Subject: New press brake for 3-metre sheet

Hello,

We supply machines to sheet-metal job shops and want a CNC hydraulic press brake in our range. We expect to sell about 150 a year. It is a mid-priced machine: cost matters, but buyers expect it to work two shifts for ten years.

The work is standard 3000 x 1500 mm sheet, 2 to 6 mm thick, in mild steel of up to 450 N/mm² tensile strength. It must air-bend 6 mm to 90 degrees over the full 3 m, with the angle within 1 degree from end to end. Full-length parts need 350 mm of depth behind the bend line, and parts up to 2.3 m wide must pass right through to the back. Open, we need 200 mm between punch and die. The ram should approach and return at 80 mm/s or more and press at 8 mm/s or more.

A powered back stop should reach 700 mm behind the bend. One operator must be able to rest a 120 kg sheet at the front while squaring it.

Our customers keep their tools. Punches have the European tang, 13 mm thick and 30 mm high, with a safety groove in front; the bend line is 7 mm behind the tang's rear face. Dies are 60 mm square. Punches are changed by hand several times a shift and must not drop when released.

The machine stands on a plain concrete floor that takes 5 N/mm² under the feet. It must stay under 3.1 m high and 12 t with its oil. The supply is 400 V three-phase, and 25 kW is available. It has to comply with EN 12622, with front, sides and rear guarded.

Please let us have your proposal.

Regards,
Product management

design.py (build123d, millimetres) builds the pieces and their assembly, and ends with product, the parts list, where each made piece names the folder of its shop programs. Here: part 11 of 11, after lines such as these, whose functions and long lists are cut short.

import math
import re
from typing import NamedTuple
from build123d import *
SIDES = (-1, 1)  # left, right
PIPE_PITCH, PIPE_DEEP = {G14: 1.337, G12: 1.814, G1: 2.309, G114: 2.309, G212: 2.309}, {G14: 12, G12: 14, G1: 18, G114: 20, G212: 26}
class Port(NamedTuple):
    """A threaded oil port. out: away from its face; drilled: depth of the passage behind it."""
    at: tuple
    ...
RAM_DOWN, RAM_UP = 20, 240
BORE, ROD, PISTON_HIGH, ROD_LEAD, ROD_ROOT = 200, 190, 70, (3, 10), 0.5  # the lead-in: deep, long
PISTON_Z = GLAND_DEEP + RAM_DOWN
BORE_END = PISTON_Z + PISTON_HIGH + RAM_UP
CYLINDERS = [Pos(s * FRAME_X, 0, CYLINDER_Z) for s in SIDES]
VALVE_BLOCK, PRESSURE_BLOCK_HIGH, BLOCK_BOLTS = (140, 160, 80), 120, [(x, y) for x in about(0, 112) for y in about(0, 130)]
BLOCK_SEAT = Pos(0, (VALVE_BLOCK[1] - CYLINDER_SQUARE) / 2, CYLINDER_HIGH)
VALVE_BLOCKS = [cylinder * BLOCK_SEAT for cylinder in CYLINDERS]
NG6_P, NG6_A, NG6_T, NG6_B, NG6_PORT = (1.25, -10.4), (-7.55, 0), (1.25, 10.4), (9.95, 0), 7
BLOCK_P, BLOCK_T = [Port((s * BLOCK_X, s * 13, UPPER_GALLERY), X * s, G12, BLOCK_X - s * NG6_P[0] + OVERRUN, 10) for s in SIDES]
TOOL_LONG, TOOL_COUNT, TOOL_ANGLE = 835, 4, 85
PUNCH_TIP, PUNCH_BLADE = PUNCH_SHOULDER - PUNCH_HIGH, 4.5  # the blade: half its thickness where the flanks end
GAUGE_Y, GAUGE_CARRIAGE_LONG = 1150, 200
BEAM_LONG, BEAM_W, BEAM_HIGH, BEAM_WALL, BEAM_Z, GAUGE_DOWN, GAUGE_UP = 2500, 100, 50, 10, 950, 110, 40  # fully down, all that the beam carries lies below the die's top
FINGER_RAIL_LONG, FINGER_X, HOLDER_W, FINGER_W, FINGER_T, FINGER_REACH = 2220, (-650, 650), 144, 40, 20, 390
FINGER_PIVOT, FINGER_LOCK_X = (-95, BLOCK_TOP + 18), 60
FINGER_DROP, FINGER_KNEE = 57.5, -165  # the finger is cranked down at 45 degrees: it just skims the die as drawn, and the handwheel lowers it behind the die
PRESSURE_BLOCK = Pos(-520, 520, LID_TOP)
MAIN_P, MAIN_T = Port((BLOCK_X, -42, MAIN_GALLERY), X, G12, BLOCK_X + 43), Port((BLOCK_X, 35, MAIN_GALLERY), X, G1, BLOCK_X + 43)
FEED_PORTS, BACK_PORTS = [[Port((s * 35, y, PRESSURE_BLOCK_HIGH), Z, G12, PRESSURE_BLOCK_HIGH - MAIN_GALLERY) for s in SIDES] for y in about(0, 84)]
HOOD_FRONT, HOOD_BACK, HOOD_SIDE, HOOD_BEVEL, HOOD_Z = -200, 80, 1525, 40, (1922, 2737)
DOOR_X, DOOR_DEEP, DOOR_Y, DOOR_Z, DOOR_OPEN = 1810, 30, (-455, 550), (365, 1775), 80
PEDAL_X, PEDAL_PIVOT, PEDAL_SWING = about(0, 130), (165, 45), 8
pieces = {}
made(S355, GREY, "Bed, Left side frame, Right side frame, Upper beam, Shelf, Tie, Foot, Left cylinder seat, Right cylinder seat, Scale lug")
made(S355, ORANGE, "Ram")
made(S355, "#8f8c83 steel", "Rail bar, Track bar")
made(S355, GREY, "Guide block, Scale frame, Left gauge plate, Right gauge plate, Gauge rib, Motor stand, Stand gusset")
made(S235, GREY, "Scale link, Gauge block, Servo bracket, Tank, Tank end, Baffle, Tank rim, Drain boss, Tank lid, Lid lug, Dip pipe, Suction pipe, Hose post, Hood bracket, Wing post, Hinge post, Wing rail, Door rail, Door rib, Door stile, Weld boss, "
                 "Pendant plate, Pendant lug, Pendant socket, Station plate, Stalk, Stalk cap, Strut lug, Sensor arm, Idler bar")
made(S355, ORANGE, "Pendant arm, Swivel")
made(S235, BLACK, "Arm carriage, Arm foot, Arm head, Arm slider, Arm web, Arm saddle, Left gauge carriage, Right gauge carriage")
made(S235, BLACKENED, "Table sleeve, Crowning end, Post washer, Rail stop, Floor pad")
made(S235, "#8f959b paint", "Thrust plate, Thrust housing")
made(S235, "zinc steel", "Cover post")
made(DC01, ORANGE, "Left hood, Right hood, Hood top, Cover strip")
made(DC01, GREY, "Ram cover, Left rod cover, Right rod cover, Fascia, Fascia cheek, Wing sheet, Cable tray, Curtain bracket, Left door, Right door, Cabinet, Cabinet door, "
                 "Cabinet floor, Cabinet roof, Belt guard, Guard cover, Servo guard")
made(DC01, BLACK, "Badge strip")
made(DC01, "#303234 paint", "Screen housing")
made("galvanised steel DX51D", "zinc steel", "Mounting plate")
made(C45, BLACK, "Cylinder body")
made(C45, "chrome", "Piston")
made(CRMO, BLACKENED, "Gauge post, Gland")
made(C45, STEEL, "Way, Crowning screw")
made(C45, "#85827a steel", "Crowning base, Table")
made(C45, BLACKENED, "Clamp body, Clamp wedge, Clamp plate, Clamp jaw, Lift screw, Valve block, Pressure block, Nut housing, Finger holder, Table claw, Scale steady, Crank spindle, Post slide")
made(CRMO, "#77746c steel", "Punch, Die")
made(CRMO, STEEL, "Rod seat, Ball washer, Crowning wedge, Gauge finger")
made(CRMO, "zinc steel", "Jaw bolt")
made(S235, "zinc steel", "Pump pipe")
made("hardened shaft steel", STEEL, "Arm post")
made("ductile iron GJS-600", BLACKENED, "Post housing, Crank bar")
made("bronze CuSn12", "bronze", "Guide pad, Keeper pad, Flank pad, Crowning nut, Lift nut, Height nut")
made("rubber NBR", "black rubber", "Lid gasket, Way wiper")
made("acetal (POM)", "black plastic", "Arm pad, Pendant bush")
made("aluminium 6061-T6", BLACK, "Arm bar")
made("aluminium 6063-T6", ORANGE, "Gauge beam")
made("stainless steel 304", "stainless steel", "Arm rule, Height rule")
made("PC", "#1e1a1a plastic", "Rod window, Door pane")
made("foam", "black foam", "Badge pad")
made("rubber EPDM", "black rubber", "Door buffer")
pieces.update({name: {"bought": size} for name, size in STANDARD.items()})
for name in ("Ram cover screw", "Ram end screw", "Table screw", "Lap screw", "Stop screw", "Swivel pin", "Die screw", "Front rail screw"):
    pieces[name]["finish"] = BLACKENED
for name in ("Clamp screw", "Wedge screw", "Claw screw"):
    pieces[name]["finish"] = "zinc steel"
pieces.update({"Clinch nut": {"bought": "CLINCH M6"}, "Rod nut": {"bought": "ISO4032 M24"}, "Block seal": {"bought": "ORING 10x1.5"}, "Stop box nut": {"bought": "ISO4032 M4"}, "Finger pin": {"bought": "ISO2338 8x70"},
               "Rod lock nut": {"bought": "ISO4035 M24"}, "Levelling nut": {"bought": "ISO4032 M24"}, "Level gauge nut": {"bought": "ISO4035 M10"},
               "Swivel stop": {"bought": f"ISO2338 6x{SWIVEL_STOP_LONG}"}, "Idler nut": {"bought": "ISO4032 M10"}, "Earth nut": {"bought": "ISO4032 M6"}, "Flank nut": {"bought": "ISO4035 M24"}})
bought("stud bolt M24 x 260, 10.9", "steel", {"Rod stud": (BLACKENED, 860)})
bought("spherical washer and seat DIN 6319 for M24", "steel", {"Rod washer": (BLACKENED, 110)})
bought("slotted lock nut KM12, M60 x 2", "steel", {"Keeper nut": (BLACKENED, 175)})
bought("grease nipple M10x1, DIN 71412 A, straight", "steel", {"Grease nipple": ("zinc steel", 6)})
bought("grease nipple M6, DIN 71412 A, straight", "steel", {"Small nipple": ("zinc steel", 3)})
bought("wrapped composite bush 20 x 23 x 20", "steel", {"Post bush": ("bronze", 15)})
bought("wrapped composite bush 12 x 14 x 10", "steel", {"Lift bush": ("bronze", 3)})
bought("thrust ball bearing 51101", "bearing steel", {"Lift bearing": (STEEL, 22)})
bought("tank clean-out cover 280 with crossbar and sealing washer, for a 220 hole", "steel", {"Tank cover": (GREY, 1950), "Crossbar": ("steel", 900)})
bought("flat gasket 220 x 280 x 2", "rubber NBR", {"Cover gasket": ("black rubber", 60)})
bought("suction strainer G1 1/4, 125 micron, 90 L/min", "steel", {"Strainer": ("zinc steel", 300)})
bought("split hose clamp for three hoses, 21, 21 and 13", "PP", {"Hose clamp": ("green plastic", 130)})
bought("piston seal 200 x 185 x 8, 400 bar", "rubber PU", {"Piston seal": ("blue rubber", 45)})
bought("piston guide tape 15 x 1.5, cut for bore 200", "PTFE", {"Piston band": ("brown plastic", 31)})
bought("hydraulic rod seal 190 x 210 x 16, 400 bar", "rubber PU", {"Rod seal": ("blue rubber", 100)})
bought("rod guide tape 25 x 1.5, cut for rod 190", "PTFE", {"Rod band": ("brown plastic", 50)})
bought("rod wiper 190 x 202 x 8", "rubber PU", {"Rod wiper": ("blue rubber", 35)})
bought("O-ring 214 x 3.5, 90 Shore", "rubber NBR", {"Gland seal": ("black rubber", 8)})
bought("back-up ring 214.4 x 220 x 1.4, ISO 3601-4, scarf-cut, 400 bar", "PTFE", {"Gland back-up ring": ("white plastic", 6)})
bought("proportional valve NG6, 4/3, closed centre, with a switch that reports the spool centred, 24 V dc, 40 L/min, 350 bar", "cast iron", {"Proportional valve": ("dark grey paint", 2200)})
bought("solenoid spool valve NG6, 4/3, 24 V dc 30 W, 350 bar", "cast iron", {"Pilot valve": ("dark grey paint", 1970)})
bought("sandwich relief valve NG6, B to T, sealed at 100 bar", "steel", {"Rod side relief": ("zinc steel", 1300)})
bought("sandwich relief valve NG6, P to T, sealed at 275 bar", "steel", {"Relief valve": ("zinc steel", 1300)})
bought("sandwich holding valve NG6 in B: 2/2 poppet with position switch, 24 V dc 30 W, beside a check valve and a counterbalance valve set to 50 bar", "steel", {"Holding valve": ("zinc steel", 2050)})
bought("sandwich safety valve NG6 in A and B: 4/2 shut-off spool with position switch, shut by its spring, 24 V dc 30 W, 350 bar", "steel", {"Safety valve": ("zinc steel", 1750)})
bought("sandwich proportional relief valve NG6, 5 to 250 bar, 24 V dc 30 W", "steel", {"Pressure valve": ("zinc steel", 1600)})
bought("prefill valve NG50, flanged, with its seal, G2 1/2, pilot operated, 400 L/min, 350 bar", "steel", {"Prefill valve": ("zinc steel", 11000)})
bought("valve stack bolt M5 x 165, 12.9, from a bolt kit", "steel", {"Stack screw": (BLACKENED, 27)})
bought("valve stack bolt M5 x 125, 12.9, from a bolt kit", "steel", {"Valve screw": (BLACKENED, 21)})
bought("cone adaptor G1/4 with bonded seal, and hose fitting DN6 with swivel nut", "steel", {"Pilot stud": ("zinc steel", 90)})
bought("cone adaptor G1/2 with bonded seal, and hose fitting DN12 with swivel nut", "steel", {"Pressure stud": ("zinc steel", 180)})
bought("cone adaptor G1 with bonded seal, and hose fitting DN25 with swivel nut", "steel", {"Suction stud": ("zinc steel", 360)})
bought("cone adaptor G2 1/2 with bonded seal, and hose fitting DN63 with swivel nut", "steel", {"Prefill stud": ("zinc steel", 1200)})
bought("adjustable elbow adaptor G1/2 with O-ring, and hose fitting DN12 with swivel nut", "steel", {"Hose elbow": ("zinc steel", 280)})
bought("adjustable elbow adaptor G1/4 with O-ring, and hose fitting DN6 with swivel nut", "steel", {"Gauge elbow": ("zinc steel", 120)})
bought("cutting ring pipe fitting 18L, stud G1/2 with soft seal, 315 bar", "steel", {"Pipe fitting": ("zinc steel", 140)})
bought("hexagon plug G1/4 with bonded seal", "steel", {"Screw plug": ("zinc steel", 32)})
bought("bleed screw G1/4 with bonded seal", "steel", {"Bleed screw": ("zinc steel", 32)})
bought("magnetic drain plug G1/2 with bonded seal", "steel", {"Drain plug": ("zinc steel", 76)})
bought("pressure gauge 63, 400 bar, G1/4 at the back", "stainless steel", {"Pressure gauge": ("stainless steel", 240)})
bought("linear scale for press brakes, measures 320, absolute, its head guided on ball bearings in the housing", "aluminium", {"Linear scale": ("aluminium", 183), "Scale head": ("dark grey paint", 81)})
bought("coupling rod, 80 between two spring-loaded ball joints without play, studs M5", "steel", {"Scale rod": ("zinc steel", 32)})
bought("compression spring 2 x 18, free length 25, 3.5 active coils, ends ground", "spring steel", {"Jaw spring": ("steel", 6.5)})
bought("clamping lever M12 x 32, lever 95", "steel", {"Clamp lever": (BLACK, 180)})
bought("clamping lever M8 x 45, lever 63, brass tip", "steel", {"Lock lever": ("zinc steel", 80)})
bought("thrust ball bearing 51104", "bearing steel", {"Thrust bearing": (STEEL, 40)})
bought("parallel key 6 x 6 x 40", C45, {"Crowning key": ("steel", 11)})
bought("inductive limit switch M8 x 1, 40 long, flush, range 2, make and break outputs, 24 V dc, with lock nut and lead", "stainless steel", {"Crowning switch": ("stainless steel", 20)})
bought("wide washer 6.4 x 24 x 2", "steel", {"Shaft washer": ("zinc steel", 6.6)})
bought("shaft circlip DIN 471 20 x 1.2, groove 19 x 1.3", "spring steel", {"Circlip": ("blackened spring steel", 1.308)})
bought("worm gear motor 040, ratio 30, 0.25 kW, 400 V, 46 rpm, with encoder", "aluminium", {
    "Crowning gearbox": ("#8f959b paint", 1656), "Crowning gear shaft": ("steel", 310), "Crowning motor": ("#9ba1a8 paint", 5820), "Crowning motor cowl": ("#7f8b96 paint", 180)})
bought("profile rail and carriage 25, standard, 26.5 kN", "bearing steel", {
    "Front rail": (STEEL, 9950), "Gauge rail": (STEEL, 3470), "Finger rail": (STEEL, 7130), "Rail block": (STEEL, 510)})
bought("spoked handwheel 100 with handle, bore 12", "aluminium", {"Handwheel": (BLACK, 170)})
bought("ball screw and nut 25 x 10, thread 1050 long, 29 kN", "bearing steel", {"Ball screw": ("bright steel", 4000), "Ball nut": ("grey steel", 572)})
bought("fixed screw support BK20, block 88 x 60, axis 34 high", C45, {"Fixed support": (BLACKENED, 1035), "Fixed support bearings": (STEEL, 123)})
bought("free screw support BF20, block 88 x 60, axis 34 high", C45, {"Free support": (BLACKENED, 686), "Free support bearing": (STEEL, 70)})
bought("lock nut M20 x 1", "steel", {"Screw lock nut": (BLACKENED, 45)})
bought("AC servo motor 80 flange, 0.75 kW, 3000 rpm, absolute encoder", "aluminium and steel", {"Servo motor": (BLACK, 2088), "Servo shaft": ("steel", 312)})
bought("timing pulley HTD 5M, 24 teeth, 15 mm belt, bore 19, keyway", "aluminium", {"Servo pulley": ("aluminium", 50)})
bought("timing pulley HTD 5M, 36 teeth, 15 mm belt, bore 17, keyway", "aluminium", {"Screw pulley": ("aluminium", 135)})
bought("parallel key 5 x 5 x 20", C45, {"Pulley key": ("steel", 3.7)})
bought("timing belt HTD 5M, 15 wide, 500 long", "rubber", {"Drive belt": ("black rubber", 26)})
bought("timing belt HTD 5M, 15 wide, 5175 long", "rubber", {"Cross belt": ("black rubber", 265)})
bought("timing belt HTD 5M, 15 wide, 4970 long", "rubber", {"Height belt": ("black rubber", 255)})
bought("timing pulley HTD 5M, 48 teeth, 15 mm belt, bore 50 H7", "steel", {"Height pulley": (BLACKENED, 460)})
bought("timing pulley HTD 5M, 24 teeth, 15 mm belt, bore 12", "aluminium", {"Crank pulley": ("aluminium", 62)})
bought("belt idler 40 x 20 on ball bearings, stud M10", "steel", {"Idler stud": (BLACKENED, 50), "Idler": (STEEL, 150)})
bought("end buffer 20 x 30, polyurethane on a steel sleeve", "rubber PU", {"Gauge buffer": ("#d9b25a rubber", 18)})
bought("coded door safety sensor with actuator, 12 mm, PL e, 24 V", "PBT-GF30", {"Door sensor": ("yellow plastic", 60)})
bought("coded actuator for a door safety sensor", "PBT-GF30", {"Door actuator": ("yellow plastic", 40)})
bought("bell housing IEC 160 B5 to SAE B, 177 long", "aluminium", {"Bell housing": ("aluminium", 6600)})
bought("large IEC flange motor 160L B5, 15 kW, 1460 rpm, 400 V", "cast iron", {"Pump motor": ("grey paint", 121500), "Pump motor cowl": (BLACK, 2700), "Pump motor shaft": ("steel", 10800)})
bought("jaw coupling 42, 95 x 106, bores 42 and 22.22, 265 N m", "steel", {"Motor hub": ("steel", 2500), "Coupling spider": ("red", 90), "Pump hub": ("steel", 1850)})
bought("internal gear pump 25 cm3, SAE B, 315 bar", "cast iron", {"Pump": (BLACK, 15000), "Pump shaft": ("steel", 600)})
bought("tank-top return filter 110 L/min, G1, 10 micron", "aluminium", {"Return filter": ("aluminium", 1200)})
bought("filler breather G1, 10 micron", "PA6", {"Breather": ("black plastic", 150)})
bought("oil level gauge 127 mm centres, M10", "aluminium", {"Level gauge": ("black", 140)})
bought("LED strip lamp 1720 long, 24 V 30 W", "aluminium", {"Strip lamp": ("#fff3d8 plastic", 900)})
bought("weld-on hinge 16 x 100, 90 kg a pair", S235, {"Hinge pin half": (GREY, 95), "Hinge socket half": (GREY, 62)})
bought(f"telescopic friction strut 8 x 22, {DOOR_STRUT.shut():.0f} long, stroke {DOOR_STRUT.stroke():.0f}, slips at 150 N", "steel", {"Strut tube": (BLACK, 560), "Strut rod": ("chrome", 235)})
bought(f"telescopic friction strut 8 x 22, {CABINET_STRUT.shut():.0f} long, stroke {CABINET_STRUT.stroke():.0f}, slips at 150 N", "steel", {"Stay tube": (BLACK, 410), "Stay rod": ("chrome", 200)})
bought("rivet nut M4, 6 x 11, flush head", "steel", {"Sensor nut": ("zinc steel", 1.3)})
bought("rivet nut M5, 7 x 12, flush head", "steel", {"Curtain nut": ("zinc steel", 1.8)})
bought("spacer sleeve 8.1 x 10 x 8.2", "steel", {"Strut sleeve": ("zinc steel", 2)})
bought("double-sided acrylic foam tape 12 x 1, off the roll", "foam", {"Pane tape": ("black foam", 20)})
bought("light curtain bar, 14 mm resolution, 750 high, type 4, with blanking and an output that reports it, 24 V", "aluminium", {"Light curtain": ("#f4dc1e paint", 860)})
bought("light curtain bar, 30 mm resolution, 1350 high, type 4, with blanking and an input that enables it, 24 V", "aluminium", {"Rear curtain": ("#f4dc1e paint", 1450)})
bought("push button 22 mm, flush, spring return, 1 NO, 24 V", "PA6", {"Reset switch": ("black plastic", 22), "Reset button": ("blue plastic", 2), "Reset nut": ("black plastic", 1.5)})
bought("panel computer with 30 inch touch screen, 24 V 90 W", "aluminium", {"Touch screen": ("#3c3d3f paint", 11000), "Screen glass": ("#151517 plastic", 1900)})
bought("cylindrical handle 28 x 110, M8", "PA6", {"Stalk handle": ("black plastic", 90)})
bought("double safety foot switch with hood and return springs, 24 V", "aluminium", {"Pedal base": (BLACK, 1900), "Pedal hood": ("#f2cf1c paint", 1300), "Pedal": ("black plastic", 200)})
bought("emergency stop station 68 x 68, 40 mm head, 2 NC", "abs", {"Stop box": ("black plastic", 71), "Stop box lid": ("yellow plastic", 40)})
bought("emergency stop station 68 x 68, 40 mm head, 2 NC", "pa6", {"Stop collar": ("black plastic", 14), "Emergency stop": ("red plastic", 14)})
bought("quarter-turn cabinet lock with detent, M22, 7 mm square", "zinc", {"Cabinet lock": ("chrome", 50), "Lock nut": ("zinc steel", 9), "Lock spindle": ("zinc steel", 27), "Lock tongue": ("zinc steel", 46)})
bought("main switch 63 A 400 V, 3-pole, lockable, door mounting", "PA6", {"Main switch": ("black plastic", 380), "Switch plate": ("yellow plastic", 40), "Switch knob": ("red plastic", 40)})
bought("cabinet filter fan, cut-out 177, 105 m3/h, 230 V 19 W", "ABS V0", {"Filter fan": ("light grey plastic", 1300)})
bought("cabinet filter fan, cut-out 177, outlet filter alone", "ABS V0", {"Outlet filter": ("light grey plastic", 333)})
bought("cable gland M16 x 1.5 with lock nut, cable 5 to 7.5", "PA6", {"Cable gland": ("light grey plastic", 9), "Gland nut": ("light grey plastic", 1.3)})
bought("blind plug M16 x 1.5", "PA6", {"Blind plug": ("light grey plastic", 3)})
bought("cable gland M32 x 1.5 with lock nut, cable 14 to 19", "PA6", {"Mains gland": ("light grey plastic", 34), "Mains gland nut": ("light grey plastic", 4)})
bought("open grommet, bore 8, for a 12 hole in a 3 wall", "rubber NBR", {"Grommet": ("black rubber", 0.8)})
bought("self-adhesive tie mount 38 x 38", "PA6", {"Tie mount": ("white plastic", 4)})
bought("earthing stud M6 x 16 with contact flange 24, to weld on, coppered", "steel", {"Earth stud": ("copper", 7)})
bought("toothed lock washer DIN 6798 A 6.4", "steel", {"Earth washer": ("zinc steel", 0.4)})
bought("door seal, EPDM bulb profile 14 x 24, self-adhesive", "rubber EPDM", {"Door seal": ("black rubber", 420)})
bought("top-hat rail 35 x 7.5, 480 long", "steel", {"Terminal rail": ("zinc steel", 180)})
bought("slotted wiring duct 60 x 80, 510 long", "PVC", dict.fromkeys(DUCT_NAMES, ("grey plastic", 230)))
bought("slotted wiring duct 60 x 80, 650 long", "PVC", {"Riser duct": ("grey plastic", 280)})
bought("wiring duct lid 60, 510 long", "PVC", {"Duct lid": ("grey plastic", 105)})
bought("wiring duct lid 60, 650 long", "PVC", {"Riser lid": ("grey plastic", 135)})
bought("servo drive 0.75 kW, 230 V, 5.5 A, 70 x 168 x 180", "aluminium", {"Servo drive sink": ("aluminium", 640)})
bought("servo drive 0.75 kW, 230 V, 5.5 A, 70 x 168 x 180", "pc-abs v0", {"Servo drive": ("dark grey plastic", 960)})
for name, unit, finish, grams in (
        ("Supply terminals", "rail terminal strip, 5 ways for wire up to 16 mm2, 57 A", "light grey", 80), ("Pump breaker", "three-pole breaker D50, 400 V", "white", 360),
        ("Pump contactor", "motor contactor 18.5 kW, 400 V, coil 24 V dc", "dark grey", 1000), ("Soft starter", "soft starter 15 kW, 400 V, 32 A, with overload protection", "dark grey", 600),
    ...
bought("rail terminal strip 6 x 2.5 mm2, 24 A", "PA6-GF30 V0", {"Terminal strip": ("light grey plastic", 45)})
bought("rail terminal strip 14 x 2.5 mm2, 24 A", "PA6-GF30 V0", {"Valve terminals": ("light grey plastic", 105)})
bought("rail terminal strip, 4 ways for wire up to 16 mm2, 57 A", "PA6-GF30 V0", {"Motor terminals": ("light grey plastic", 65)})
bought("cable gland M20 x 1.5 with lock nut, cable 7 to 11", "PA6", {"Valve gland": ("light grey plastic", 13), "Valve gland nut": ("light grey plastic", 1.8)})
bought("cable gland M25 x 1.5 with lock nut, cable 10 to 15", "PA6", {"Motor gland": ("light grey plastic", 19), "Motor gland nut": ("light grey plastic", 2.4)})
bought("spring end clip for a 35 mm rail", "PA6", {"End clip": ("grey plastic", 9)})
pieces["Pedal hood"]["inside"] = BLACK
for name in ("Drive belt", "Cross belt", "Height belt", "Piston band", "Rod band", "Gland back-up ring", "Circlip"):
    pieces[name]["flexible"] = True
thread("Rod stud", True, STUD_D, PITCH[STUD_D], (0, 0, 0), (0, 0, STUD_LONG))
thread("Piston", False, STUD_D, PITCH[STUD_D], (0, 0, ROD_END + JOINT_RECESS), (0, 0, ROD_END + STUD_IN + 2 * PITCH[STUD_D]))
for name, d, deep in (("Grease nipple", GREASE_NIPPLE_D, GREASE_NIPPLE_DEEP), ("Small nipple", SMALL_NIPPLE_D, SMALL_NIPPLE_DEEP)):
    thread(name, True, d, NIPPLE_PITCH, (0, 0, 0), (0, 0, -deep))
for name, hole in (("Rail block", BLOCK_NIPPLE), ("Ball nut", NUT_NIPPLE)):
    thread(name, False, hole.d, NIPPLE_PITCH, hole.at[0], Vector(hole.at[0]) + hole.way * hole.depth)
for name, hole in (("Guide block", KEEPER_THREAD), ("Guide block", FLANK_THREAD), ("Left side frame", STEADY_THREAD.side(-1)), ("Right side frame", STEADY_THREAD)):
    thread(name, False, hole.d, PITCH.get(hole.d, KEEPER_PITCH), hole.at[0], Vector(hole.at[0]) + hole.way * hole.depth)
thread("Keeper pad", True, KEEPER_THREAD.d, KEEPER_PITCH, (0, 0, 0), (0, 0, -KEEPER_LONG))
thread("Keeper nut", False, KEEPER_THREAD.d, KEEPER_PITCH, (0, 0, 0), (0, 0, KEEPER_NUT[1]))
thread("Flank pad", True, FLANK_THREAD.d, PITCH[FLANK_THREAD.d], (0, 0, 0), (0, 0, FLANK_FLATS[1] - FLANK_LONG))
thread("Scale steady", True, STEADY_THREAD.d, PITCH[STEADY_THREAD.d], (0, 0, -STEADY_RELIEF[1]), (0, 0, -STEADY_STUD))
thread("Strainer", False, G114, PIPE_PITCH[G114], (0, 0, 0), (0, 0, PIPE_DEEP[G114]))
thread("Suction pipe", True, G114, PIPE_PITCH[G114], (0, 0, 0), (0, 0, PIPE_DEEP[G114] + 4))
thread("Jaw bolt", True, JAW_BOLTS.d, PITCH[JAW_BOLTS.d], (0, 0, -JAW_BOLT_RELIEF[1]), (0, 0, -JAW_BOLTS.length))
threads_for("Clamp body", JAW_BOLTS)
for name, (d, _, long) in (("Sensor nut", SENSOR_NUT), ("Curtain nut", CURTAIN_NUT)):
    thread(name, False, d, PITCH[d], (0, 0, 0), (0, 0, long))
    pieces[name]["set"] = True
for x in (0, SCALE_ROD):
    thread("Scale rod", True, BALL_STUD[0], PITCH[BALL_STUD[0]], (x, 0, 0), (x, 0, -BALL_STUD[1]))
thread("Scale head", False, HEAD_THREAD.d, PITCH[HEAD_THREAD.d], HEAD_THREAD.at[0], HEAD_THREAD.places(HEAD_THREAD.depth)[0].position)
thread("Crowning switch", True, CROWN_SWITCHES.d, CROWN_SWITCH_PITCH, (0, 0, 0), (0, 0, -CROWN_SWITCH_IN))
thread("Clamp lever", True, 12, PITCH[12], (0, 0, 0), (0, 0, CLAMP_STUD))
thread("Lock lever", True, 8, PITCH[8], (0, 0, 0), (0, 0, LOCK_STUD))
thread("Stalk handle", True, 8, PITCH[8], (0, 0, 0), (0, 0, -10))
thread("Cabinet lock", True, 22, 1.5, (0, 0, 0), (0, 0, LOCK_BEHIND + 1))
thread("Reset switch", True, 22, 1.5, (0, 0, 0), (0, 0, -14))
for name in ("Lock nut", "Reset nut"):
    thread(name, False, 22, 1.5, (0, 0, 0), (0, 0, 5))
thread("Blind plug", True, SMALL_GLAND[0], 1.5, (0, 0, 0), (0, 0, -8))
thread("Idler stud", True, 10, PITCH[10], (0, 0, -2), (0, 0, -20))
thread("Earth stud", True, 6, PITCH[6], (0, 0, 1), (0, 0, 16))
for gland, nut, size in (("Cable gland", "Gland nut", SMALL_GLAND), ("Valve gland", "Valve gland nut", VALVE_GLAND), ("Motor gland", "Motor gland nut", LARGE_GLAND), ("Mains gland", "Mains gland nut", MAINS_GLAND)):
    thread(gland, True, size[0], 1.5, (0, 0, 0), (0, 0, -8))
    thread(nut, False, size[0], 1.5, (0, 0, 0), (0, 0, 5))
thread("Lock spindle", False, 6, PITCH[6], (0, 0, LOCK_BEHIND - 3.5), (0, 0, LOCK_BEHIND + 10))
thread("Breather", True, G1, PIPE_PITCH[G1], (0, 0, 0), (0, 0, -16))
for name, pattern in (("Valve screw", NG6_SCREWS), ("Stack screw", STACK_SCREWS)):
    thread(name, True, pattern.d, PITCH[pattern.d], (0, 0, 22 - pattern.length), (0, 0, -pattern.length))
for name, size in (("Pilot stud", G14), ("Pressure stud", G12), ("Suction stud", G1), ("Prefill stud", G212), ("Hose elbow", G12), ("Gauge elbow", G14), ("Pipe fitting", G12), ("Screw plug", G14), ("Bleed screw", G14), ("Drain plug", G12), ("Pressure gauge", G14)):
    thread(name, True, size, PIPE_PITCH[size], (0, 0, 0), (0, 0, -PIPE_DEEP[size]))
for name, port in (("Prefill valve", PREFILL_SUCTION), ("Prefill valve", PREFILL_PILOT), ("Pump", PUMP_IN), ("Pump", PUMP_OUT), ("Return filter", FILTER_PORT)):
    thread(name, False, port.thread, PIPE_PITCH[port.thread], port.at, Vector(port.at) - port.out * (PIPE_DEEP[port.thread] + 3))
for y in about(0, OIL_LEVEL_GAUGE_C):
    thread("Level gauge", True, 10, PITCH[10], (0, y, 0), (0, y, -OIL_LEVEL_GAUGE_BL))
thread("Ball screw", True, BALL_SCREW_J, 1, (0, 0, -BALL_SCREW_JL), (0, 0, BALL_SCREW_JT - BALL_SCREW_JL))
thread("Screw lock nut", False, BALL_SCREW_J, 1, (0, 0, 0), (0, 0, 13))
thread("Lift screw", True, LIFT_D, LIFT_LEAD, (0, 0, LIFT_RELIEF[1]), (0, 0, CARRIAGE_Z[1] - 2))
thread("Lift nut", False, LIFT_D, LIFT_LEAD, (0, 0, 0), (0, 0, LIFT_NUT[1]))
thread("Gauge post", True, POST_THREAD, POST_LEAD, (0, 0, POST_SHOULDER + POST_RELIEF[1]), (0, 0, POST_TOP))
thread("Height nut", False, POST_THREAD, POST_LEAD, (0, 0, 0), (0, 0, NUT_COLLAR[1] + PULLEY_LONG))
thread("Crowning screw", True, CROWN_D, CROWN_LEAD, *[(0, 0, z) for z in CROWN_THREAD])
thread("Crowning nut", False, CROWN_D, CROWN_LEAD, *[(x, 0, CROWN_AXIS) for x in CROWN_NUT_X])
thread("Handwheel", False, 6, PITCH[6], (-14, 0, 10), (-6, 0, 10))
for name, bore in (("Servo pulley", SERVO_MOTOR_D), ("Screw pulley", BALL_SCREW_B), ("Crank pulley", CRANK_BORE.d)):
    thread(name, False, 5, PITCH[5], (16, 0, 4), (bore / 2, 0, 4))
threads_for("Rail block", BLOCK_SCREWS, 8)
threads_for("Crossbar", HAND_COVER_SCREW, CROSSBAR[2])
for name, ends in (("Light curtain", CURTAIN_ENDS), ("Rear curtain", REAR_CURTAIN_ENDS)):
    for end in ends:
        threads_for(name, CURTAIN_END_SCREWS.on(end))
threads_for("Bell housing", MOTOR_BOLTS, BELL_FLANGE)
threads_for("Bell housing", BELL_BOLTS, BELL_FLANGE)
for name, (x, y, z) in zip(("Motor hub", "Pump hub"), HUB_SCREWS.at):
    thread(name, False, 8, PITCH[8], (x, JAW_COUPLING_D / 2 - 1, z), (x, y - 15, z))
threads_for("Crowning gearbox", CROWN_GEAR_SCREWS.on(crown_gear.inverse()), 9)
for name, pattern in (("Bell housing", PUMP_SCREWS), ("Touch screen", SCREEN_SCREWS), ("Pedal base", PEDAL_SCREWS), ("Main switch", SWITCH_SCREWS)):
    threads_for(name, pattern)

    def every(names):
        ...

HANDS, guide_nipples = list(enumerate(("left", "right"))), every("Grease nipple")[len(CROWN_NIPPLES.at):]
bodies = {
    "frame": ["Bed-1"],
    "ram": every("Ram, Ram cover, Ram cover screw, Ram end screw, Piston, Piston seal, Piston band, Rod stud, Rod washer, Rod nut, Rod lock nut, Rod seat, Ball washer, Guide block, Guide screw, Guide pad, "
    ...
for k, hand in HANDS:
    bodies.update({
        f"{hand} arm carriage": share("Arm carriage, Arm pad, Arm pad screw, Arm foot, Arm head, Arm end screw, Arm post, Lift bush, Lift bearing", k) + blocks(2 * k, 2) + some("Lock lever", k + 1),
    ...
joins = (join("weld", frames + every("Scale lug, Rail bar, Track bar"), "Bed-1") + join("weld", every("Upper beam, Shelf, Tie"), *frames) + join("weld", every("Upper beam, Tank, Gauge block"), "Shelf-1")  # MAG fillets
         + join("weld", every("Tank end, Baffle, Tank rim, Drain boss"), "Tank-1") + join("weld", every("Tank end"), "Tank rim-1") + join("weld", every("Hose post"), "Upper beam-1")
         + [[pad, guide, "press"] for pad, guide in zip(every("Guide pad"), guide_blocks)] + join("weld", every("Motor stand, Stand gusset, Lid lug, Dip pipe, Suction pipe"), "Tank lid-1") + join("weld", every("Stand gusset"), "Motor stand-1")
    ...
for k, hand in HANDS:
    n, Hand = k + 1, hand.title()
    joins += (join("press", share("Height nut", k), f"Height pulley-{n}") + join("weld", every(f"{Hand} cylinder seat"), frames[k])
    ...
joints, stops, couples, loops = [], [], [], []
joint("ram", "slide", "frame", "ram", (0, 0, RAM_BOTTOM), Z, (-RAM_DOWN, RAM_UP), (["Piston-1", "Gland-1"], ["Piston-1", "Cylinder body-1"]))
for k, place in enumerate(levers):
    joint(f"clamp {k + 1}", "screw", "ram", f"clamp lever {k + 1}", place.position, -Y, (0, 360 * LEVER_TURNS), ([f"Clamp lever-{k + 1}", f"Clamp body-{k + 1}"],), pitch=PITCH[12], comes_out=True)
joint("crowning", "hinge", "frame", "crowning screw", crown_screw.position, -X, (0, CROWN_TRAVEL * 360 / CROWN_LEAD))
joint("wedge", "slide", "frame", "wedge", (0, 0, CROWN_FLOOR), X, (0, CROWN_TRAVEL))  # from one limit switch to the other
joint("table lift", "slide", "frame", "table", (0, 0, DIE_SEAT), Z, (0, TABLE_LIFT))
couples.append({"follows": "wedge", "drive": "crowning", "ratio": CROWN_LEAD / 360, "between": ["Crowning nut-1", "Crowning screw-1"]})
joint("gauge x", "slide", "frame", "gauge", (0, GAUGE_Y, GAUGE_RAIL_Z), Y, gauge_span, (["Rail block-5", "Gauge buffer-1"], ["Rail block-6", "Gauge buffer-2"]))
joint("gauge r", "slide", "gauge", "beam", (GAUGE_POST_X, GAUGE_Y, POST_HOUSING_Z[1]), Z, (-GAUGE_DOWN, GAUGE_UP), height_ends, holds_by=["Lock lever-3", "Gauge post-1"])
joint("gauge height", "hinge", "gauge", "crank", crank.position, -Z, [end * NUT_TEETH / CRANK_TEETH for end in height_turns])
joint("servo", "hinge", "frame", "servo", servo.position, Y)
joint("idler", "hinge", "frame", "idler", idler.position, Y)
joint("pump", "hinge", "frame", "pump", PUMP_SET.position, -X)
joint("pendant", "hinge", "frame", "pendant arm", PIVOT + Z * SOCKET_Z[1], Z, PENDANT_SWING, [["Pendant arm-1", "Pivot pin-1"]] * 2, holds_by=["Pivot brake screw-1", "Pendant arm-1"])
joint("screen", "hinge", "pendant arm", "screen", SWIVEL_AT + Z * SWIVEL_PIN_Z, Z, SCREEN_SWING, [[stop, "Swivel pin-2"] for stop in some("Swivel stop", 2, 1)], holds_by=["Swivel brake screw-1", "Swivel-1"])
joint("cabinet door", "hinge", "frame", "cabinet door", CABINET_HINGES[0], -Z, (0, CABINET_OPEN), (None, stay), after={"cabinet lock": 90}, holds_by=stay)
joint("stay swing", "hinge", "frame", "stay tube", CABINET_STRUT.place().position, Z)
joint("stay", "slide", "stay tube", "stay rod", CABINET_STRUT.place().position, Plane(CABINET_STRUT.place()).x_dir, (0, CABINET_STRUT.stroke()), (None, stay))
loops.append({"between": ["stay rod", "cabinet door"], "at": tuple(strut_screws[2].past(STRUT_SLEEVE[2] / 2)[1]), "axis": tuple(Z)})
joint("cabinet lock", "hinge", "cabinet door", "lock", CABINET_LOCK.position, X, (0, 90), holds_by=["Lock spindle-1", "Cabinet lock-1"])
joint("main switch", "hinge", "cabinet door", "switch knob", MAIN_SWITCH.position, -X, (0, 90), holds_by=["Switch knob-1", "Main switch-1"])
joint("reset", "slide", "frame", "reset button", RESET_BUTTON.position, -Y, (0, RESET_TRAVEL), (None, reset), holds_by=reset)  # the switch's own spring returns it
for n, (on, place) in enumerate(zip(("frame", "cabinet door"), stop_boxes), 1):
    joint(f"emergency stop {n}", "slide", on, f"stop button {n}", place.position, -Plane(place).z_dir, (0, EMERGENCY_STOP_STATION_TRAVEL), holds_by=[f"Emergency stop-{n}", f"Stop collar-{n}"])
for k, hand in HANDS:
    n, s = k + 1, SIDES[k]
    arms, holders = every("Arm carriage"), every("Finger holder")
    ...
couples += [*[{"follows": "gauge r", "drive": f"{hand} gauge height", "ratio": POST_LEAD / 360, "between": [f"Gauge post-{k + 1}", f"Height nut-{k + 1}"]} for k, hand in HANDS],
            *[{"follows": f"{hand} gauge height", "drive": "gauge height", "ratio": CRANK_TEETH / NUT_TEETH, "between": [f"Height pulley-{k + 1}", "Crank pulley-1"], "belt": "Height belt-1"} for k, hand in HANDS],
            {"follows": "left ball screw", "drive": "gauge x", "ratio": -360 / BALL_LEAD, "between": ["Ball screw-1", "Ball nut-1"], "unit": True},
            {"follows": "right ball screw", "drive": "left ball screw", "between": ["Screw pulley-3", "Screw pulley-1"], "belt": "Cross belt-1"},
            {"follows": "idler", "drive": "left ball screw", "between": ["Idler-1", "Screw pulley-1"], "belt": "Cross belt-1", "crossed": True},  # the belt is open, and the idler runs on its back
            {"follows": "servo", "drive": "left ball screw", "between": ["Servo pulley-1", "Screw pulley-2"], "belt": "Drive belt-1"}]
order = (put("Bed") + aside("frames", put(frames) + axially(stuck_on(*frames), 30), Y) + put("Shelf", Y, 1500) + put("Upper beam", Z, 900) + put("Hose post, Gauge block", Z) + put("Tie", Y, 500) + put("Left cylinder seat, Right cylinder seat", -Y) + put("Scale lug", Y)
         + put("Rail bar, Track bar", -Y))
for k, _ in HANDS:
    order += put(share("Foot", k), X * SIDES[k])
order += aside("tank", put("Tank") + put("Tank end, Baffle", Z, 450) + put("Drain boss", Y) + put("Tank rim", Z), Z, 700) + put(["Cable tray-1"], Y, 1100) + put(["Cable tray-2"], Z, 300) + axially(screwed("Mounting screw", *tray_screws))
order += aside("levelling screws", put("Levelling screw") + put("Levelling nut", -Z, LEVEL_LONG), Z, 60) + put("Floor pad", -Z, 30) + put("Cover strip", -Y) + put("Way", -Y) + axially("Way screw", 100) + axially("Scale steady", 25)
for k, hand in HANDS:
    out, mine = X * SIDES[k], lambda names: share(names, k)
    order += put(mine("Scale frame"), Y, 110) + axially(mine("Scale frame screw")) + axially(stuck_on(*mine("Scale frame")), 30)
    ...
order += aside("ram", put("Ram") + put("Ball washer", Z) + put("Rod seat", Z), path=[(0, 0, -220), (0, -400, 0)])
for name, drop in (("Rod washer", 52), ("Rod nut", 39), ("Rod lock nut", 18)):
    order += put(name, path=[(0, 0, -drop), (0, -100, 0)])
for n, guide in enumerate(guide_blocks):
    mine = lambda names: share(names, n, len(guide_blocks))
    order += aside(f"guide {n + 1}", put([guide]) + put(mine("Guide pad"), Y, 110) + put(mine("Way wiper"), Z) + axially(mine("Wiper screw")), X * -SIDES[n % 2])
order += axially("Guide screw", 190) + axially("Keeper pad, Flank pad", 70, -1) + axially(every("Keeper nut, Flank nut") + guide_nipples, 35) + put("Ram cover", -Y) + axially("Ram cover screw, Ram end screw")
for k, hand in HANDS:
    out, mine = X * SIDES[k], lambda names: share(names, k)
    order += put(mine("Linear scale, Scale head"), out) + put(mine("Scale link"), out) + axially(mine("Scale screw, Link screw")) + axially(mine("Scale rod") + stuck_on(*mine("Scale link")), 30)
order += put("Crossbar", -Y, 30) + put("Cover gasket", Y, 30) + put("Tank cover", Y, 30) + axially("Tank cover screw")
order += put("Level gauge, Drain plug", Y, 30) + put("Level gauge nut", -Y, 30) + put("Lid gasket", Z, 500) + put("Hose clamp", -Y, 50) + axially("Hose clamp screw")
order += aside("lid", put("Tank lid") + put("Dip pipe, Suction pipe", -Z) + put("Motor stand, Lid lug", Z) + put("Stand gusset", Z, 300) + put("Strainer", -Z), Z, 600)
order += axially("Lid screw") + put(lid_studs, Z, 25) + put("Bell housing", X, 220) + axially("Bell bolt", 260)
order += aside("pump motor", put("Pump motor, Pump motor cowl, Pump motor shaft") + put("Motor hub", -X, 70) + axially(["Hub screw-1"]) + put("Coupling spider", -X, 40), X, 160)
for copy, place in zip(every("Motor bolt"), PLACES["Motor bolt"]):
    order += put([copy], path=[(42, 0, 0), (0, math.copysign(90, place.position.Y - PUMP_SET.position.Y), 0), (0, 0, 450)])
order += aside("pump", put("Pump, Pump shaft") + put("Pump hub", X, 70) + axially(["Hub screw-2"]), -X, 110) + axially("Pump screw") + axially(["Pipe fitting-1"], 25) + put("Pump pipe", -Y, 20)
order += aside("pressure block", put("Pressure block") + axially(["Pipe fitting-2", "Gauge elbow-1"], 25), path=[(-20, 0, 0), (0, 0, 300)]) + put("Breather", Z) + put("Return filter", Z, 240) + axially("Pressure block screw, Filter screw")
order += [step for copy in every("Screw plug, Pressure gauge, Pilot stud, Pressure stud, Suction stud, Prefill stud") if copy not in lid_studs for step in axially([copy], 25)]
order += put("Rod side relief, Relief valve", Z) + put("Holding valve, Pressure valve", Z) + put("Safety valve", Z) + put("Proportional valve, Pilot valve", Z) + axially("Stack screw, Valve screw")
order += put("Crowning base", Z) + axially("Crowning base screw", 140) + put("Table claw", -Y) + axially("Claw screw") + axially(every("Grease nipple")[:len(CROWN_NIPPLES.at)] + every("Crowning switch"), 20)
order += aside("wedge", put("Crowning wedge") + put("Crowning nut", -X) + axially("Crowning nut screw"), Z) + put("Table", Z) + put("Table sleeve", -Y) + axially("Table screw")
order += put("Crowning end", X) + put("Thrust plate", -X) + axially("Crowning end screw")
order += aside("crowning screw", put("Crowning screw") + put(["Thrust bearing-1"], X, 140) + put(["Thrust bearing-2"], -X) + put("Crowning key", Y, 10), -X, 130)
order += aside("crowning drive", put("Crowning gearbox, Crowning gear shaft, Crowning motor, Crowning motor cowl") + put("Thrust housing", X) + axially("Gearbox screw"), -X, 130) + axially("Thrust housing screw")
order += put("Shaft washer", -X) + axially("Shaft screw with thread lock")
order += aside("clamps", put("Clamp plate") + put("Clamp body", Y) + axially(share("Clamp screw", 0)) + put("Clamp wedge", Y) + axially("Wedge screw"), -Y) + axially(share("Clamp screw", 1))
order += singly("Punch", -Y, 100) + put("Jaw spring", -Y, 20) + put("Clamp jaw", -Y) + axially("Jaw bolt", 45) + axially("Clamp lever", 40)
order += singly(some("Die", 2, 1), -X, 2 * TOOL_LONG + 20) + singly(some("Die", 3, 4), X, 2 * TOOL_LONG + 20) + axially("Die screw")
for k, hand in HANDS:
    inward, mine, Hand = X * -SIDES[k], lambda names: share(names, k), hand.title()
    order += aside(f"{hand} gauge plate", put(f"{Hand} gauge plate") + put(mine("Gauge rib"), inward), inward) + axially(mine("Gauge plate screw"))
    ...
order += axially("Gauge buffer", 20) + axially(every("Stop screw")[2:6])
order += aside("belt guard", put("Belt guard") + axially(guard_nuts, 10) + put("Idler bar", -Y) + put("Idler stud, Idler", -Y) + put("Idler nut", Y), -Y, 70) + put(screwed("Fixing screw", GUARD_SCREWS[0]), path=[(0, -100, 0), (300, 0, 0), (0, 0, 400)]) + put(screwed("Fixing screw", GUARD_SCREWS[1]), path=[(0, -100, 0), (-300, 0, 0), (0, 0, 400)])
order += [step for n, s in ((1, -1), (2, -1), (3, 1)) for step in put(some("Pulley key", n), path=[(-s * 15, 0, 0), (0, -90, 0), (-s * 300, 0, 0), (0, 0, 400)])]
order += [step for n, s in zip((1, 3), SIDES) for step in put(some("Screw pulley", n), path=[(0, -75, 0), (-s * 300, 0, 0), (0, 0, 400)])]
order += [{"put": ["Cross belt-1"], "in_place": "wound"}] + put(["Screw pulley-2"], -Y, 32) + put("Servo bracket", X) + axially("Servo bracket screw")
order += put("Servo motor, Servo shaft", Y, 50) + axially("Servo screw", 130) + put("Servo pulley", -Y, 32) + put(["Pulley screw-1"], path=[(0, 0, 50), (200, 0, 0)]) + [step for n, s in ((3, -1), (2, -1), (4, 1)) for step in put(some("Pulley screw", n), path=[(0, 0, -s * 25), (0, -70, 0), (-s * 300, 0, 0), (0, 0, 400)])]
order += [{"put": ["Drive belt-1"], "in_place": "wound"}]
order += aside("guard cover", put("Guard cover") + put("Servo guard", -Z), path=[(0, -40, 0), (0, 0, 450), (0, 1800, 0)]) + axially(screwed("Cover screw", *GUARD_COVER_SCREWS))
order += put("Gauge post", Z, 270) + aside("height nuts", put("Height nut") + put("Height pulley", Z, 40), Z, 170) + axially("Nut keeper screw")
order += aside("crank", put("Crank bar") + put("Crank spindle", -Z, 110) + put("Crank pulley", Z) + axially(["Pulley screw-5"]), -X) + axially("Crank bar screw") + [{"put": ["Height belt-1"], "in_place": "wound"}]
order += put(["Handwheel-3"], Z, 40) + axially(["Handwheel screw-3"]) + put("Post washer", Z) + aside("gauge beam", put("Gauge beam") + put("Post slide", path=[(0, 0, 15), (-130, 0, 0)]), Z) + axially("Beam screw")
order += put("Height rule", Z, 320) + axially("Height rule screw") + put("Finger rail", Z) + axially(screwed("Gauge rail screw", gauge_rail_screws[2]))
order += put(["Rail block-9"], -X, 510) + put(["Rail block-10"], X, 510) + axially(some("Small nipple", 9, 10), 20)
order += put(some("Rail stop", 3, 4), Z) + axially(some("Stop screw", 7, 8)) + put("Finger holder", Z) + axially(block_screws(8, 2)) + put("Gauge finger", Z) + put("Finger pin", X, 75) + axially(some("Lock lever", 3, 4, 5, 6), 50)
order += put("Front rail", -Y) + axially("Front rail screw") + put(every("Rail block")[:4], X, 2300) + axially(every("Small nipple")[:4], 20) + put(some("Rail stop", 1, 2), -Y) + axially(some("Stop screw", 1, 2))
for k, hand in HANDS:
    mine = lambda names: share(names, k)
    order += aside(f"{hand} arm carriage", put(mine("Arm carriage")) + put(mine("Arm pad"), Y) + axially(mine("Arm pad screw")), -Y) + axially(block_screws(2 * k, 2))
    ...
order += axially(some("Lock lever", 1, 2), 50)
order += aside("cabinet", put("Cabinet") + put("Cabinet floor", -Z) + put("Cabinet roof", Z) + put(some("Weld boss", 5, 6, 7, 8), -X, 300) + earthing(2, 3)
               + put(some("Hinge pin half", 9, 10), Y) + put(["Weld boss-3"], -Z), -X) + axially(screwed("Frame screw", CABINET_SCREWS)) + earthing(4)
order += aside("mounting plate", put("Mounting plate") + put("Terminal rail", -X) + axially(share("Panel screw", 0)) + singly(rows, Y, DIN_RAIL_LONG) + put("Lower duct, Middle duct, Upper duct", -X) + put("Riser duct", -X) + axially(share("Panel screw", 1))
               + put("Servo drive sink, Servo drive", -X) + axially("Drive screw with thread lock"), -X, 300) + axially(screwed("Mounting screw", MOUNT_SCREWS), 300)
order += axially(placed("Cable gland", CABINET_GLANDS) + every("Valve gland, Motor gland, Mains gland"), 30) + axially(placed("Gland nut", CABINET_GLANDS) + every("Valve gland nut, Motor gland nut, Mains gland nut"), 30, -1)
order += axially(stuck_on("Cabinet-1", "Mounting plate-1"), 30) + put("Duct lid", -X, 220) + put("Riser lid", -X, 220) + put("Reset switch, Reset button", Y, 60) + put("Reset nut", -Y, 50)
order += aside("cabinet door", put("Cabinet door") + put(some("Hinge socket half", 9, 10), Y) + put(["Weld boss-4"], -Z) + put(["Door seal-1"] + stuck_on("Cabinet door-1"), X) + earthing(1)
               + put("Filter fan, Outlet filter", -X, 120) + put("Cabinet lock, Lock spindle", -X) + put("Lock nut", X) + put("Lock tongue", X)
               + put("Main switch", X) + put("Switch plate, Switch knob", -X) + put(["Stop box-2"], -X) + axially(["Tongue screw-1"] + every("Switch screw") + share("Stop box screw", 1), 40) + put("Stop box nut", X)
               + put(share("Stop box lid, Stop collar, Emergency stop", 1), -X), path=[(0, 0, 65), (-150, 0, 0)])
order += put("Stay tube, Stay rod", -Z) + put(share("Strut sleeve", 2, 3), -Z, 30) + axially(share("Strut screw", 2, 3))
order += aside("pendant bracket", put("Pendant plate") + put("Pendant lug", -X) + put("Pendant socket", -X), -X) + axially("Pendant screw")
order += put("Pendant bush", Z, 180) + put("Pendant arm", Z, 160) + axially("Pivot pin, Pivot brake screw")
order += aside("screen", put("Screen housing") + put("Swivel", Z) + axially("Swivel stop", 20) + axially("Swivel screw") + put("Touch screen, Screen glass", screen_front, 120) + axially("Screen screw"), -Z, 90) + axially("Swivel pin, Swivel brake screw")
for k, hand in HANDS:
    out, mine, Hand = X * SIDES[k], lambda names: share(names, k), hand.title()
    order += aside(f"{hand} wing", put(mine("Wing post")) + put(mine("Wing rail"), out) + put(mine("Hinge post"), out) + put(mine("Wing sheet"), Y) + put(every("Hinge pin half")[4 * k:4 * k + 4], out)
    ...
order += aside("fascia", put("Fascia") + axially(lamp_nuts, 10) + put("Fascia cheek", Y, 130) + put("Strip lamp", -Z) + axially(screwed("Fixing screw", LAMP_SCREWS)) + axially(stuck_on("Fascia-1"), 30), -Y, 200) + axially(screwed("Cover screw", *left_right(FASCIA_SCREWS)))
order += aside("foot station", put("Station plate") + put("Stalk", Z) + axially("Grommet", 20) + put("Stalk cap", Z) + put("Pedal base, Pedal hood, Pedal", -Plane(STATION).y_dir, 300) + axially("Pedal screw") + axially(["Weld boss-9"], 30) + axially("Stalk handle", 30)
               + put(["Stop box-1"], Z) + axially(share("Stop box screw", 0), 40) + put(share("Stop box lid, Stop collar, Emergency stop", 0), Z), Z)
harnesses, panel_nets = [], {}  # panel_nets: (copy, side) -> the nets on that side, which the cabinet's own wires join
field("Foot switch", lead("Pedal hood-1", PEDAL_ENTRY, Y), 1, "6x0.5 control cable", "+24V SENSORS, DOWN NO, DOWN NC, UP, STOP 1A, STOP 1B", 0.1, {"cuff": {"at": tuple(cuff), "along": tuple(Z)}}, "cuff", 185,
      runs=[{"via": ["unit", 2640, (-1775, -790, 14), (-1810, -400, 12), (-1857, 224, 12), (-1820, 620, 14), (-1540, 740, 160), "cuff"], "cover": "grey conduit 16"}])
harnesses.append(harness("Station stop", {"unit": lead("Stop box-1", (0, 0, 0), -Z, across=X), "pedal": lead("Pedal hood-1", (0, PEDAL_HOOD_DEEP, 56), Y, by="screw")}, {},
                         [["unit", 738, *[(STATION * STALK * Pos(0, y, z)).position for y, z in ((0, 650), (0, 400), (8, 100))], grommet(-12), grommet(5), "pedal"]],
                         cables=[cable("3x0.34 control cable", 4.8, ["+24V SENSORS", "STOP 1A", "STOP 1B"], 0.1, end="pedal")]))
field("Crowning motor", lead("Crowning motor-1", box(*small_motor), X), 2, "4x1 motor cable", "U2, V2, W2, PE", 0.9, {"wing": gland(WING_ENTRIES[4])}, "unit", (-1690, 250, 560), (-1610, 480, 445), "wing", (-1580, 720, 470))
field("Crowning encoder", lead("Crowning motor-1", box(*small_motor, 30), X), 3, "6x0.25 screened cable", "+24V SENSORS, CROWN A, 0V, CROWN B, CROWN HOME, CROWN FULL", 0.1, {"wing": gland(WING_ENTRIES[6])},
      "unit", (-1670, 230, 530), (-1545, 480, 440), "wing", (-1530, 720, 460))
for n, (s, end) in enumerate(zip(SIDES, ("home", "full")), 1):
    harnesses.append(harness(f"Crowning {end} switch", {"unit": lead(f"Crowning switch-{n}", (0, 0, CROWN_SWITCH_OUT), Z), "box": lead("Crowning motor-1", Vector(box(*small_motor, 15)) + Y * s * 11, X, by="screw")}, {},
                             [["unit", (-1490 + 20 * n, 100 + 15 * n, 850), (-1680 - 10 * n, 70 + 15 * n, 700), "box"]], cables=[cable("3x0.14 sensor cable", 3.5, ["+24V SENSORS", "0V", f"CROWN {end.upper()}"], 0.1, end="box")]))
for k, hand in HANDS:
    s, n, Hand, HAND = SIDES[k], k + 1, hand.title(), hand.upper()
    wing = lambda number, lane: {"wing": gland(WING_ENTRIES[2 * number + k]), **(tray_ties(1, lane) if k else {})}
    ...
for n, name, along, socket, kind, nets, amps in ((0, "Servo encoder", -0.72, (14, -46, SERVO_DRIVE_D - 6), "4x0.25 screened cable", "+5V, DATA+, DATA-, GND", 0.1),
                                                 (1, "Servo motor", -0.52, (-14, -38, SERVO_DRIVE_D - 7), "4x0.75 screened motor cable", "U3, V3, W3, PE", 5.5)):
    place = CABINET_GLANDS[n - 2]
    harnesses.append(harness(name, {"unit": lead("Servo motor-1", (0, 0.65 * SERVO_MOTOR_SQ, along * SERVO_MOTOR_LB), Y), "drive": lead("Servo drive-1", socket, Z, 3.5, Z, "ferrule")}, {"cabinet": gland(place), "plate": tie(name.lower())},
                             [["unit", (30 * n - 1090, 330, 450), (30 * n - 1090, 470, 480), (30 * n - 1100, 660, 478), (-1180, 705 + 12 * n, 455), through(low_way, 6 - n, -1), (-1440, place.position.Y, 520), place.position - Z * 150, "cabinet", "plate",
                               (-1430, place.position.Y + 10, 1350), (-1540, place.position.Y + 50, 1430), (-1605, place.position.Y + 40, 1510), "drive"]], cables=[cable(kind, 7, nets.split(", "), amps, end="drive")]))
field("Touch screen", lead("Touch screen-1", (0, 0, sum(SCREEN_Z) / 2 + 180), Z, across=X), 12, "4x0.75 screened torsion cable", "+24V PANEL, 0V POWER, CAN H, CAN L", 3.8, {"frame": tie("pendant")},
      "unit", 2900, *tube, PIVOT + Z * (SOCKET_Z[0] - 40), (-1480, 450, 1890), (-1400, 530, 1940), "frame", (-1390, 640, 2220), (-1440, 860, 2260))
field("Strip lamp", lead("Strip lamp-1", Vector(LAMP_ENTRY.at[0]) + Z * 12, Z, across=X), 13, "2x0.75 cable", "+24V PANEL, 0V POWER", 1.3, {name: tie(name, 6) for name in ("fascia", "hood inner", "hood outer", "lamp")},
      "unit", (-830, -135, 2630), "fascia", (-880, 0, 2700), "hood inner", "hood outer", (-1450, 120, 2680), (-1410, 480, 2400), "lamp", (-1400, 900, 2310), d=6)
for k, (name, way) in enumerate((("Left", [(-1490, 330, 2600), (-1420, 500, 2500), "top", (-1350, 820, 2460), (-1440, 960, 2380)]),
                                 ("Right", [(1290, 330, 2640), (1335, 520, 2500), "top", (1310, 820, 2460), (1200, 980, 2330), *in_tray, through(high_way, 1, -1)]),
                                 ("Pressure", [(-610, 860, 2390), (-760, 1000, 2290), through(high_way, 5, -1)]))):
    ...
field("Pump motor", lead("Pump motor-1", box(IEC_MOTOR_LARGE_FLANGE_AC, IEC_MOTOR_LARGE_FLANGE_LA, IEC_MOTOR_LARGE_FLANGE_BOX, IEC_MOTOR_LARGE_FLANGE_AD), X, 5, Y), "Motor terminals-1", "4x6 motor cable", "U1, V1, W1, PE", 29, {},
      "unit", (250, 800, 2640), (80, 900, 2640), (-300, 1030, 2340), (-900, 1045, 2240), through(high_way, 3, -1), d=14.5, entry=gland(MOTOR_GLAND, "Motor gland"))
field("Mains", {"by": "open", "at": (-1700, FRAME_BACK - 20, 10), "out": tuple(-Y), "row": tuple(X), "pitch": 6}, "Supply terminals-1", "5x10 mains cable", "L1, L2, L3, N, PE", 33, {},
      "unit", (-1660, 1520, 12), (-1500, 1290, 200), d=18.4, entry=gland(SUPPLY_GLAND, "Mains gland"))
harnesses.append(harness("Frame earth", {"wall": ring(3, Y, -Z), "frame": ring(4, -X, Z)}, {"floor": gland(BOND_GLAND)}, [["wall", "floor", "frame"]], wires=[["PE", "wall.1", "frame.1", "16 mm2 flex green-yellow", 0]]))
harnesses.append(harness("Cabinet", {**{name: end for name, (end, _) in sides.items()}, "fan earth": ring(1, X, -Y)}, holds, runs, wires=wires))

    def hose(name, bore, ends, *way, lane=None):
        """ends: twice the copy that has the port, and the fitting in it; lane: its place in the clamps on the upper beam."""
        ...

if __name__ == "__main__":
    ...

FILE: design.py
    for k, hand in HANDS:
        s, n, Hand = SIDES[k], k + 1, hand.title()
        harnesses += [
            hose(f"{Hand} feed hose", 12, [("Pressure block-1", f"Pressure stud-{n}"), (f"Valve block-{n}", f"Hose elbow-{2 * n - 1}")],
                 *([815, (-432, 462, 2520), (-280, 415, 2585), (-50, 330, 2520), "clamp 1", 620, "clamp 2", 760, (1150, 270, 2480)] if k else [1370, (-640, 380, 2580), (-1200, 290, 2585), (-1400, 210, 2545)]), lane=k and "feed"),
            hose(f"{Hand} return hose", 12, [("Pressure block-1", f"Pressure stud-{k + 3}"), (f"Valve block-{n}", f"Hose elbow-{2 * n}")],
                 *([860, (-432, 540, 2530), (-270, 470, 2610), (-50, 345, 2560), "clamp 1", 620, "clamp 2", 960, (1230, 300, 2585), (1400, 210, 2545)] if k else [1230, (-650, 500, 2640), (-950, 330, 2530), (-1190, 220, 2475)]), lane=k and "return"),
            hose(f"{Hand} pilot hose", 6, [("Pressure block-1", f"Pilot stud-{n}"), (f"Prefill valve-{n}", f"Pilot stud-{k + 3}")],
                 *([640, (-230, 475, 2300), (-50, 360, 2400), "clamp 1", 620, "clamp 2", 785, (1100, 220, 2560), (1240, 130, 2690)] if k else [1155, (-720, 550, 2295), (-900, 480, 2330), (-1050, 180, 2500), (-1220, 130, 2690)]), lane=k and "pilot"),
            hose(f"{Hand} prefill hose", 63, [("Tank lid-1", f"Prefill stud-{k + 3}"), (f"Prefill valve-{n}", f"Prefill stud-{n}")], 1120, (s * 735, 470, 2455), (s * 975, 555, 2560), (s * 1270, 440, 2520))]
    harnesses += [hose("Suction hose", 25, [("Tank lid-1", "Suction stud-1"), ("Pump-1", "Suction stud-2")], 281),
                  hose("Gauge hose", 6, [("Pressure block-1", "Gauge elbow-1"), ("Gauge block-1", "Pilot stud-5")], 1020, (-720, 398, 2255), (-900, 420, 2130), (-950, 560, 1890)),
                  hose("Filter hose", 25, [("Pressure block-1", "Suction stud-3"), ("Return filter-1", "Suction stud-4")], 495, (-262, 695, 2240))]

    def flow(bar, bore, place, inlet, outlet):
        """inlet, outlet: a point, or a port."""
        inside = lambda end: Vector(end.at) - end.out * (PIPE_DEEP[end.thread] + 2) if isinstance(end, Port) else Vector(end)
        return {"of": "oil", "bar": bar, "bore": bore, "in": tuple((place * Pos(inside(inlet))).position), "out": tuple((place * Pos(inside(outlet))).position)}

    valve_face = lambda port: (*port, VALVE_BLOCK[2] - 3)
    flows = [flow(250, 11, PRESSURE_BLOCK, MAIN_P, port) for port in FEED_PORTS] + [flow(5, 11, PRESSURE_BLOCK, port, MAIN_T) for port in BACK_PORTS]
    for cylinder, valve_block in zip(CYLINDERS, VALVE_BLOCKS):
        flows += [flow(250, 6, valve_block, BLOCK_P, valve_face(NG6_P)), flow(250, 6, cylinder, (BLOCK_SEAT * Pos(valve_face(NG6_A))).position, (0, 0, BORE_END - 20)),
                  flow(5, 6, valve_block, valve_face(NG6_T), BLOCK_T), flow(100, 4, cylinder, (BLOCK_SEAT * Pos(valve_face(NG6_B))).position, (0, -(ROD + BORE) / 4, PISTON_Z - 8))]

    force = 2 * 25 * math.pi * BORE ** 2 / 4  # N, at 250 bar

    product = {
        "name": "CNC hydraulic press brake",
        "yearly": 150,
        "pieces": pieces, "bodies": bodies, "joins": joins, "joints": joints, "stops": stops, "couples": couples, "loops": loops,
        "followers": [{"joint": "table lift", "between": ["Table-1", "Crowning wedge-1"], "toward": -1}],
        "drives": [{"joint": "ram", "by": ["Cylinder body-1", "Piston-1"], "rated": round(force, -4), "peak": round(force, -4), "speed": 100, "brake": True},  # both cylinders together, and the holding valves are their brake
                   {"joint": "gauge x", "by": ["Servo motor-1", "Servo shaft-1"], "rated": 2000, "peak": 6000, "speed": 330, "brake": False},
                   {"joint": "crowning", "by": ["Crowning gearbox-1", "Crowning gear shaft-1"], "rated": 36, "peak": 45, "speed": 274, "brake": False},
                   {"joint": "pump", "by": ["Pump motor-1", "Pump motor shaft-1"], "rated": 98, "peak": 220, "speed": 8760, "brake": False}],
        "tools": [{"on": "Punch-2", "at": (-TOOL_LONG / 2, 0, PUNCH_TIP), "payload_kg": 100},  # further tooling
                  {"on": "Gauge finger-1", "at": (FINGER_X[0], GAUGE_Y - FINGER_REACH + 10, BEAM_Z + BEAM_HIGH + FINGER_PIVOT[1] - FINGER_DROP), "payload_kg": 10}],
        "beside": every("Station plate"),
        "fills": [{"in": "Tank-1", "of": "mineral oil", "litres": 200}],
        "order": order, "harnesses": harnesses,
        "show": [{"light": True, "move": {"ram": RAM_UP, "gauge x": -700, "gauge height": -720}, "seconds": 1.5},
                 {"move": {"crowning": 2400, "left finger z": 300, "right finger z": -300, "left arm travel": 200, "right arm travel": -230, "pump": 720}, "seconds": 1},
                 {"move": {"right pedal": PEDAL_SWING, "ram": 20, "pump": 2160}, "seconds": 1.5},
                 {"move": {"ram": 6 - RAM_DOWN, "pump": 3240}, "seconds": 1, "steady": True},
                 {"move": {"right pedal": 0, "ram": RAM_UP, "gauge x": -300, "pump": 4680}, "seconds": 1.5},
                 {"move": {"right door": DOOR_OPEN, "pendant": -25}, "seconds": 1}],
        "spec": {"grams": 9470000,
                 "size": [None, None, HOOD_Z[1]], "volts": 400, "watts": 17000,
                 "mates": [["Clamp body-8", "Euro clamp"], ["Punch-2", "Euro punch"]],
                 "work": [{"drive": "ram", "by": "fluid", "out": "ram", "travel": RAM_DOWN + RAM_UP, "newtons": 1570000, "rated": round(force, -3)}],
                 "flows": flows, "loads": [{"in": "Cylinder body-1", "bar": 250}, {"in": "Cylinder body-2", "bar": 250}]}}
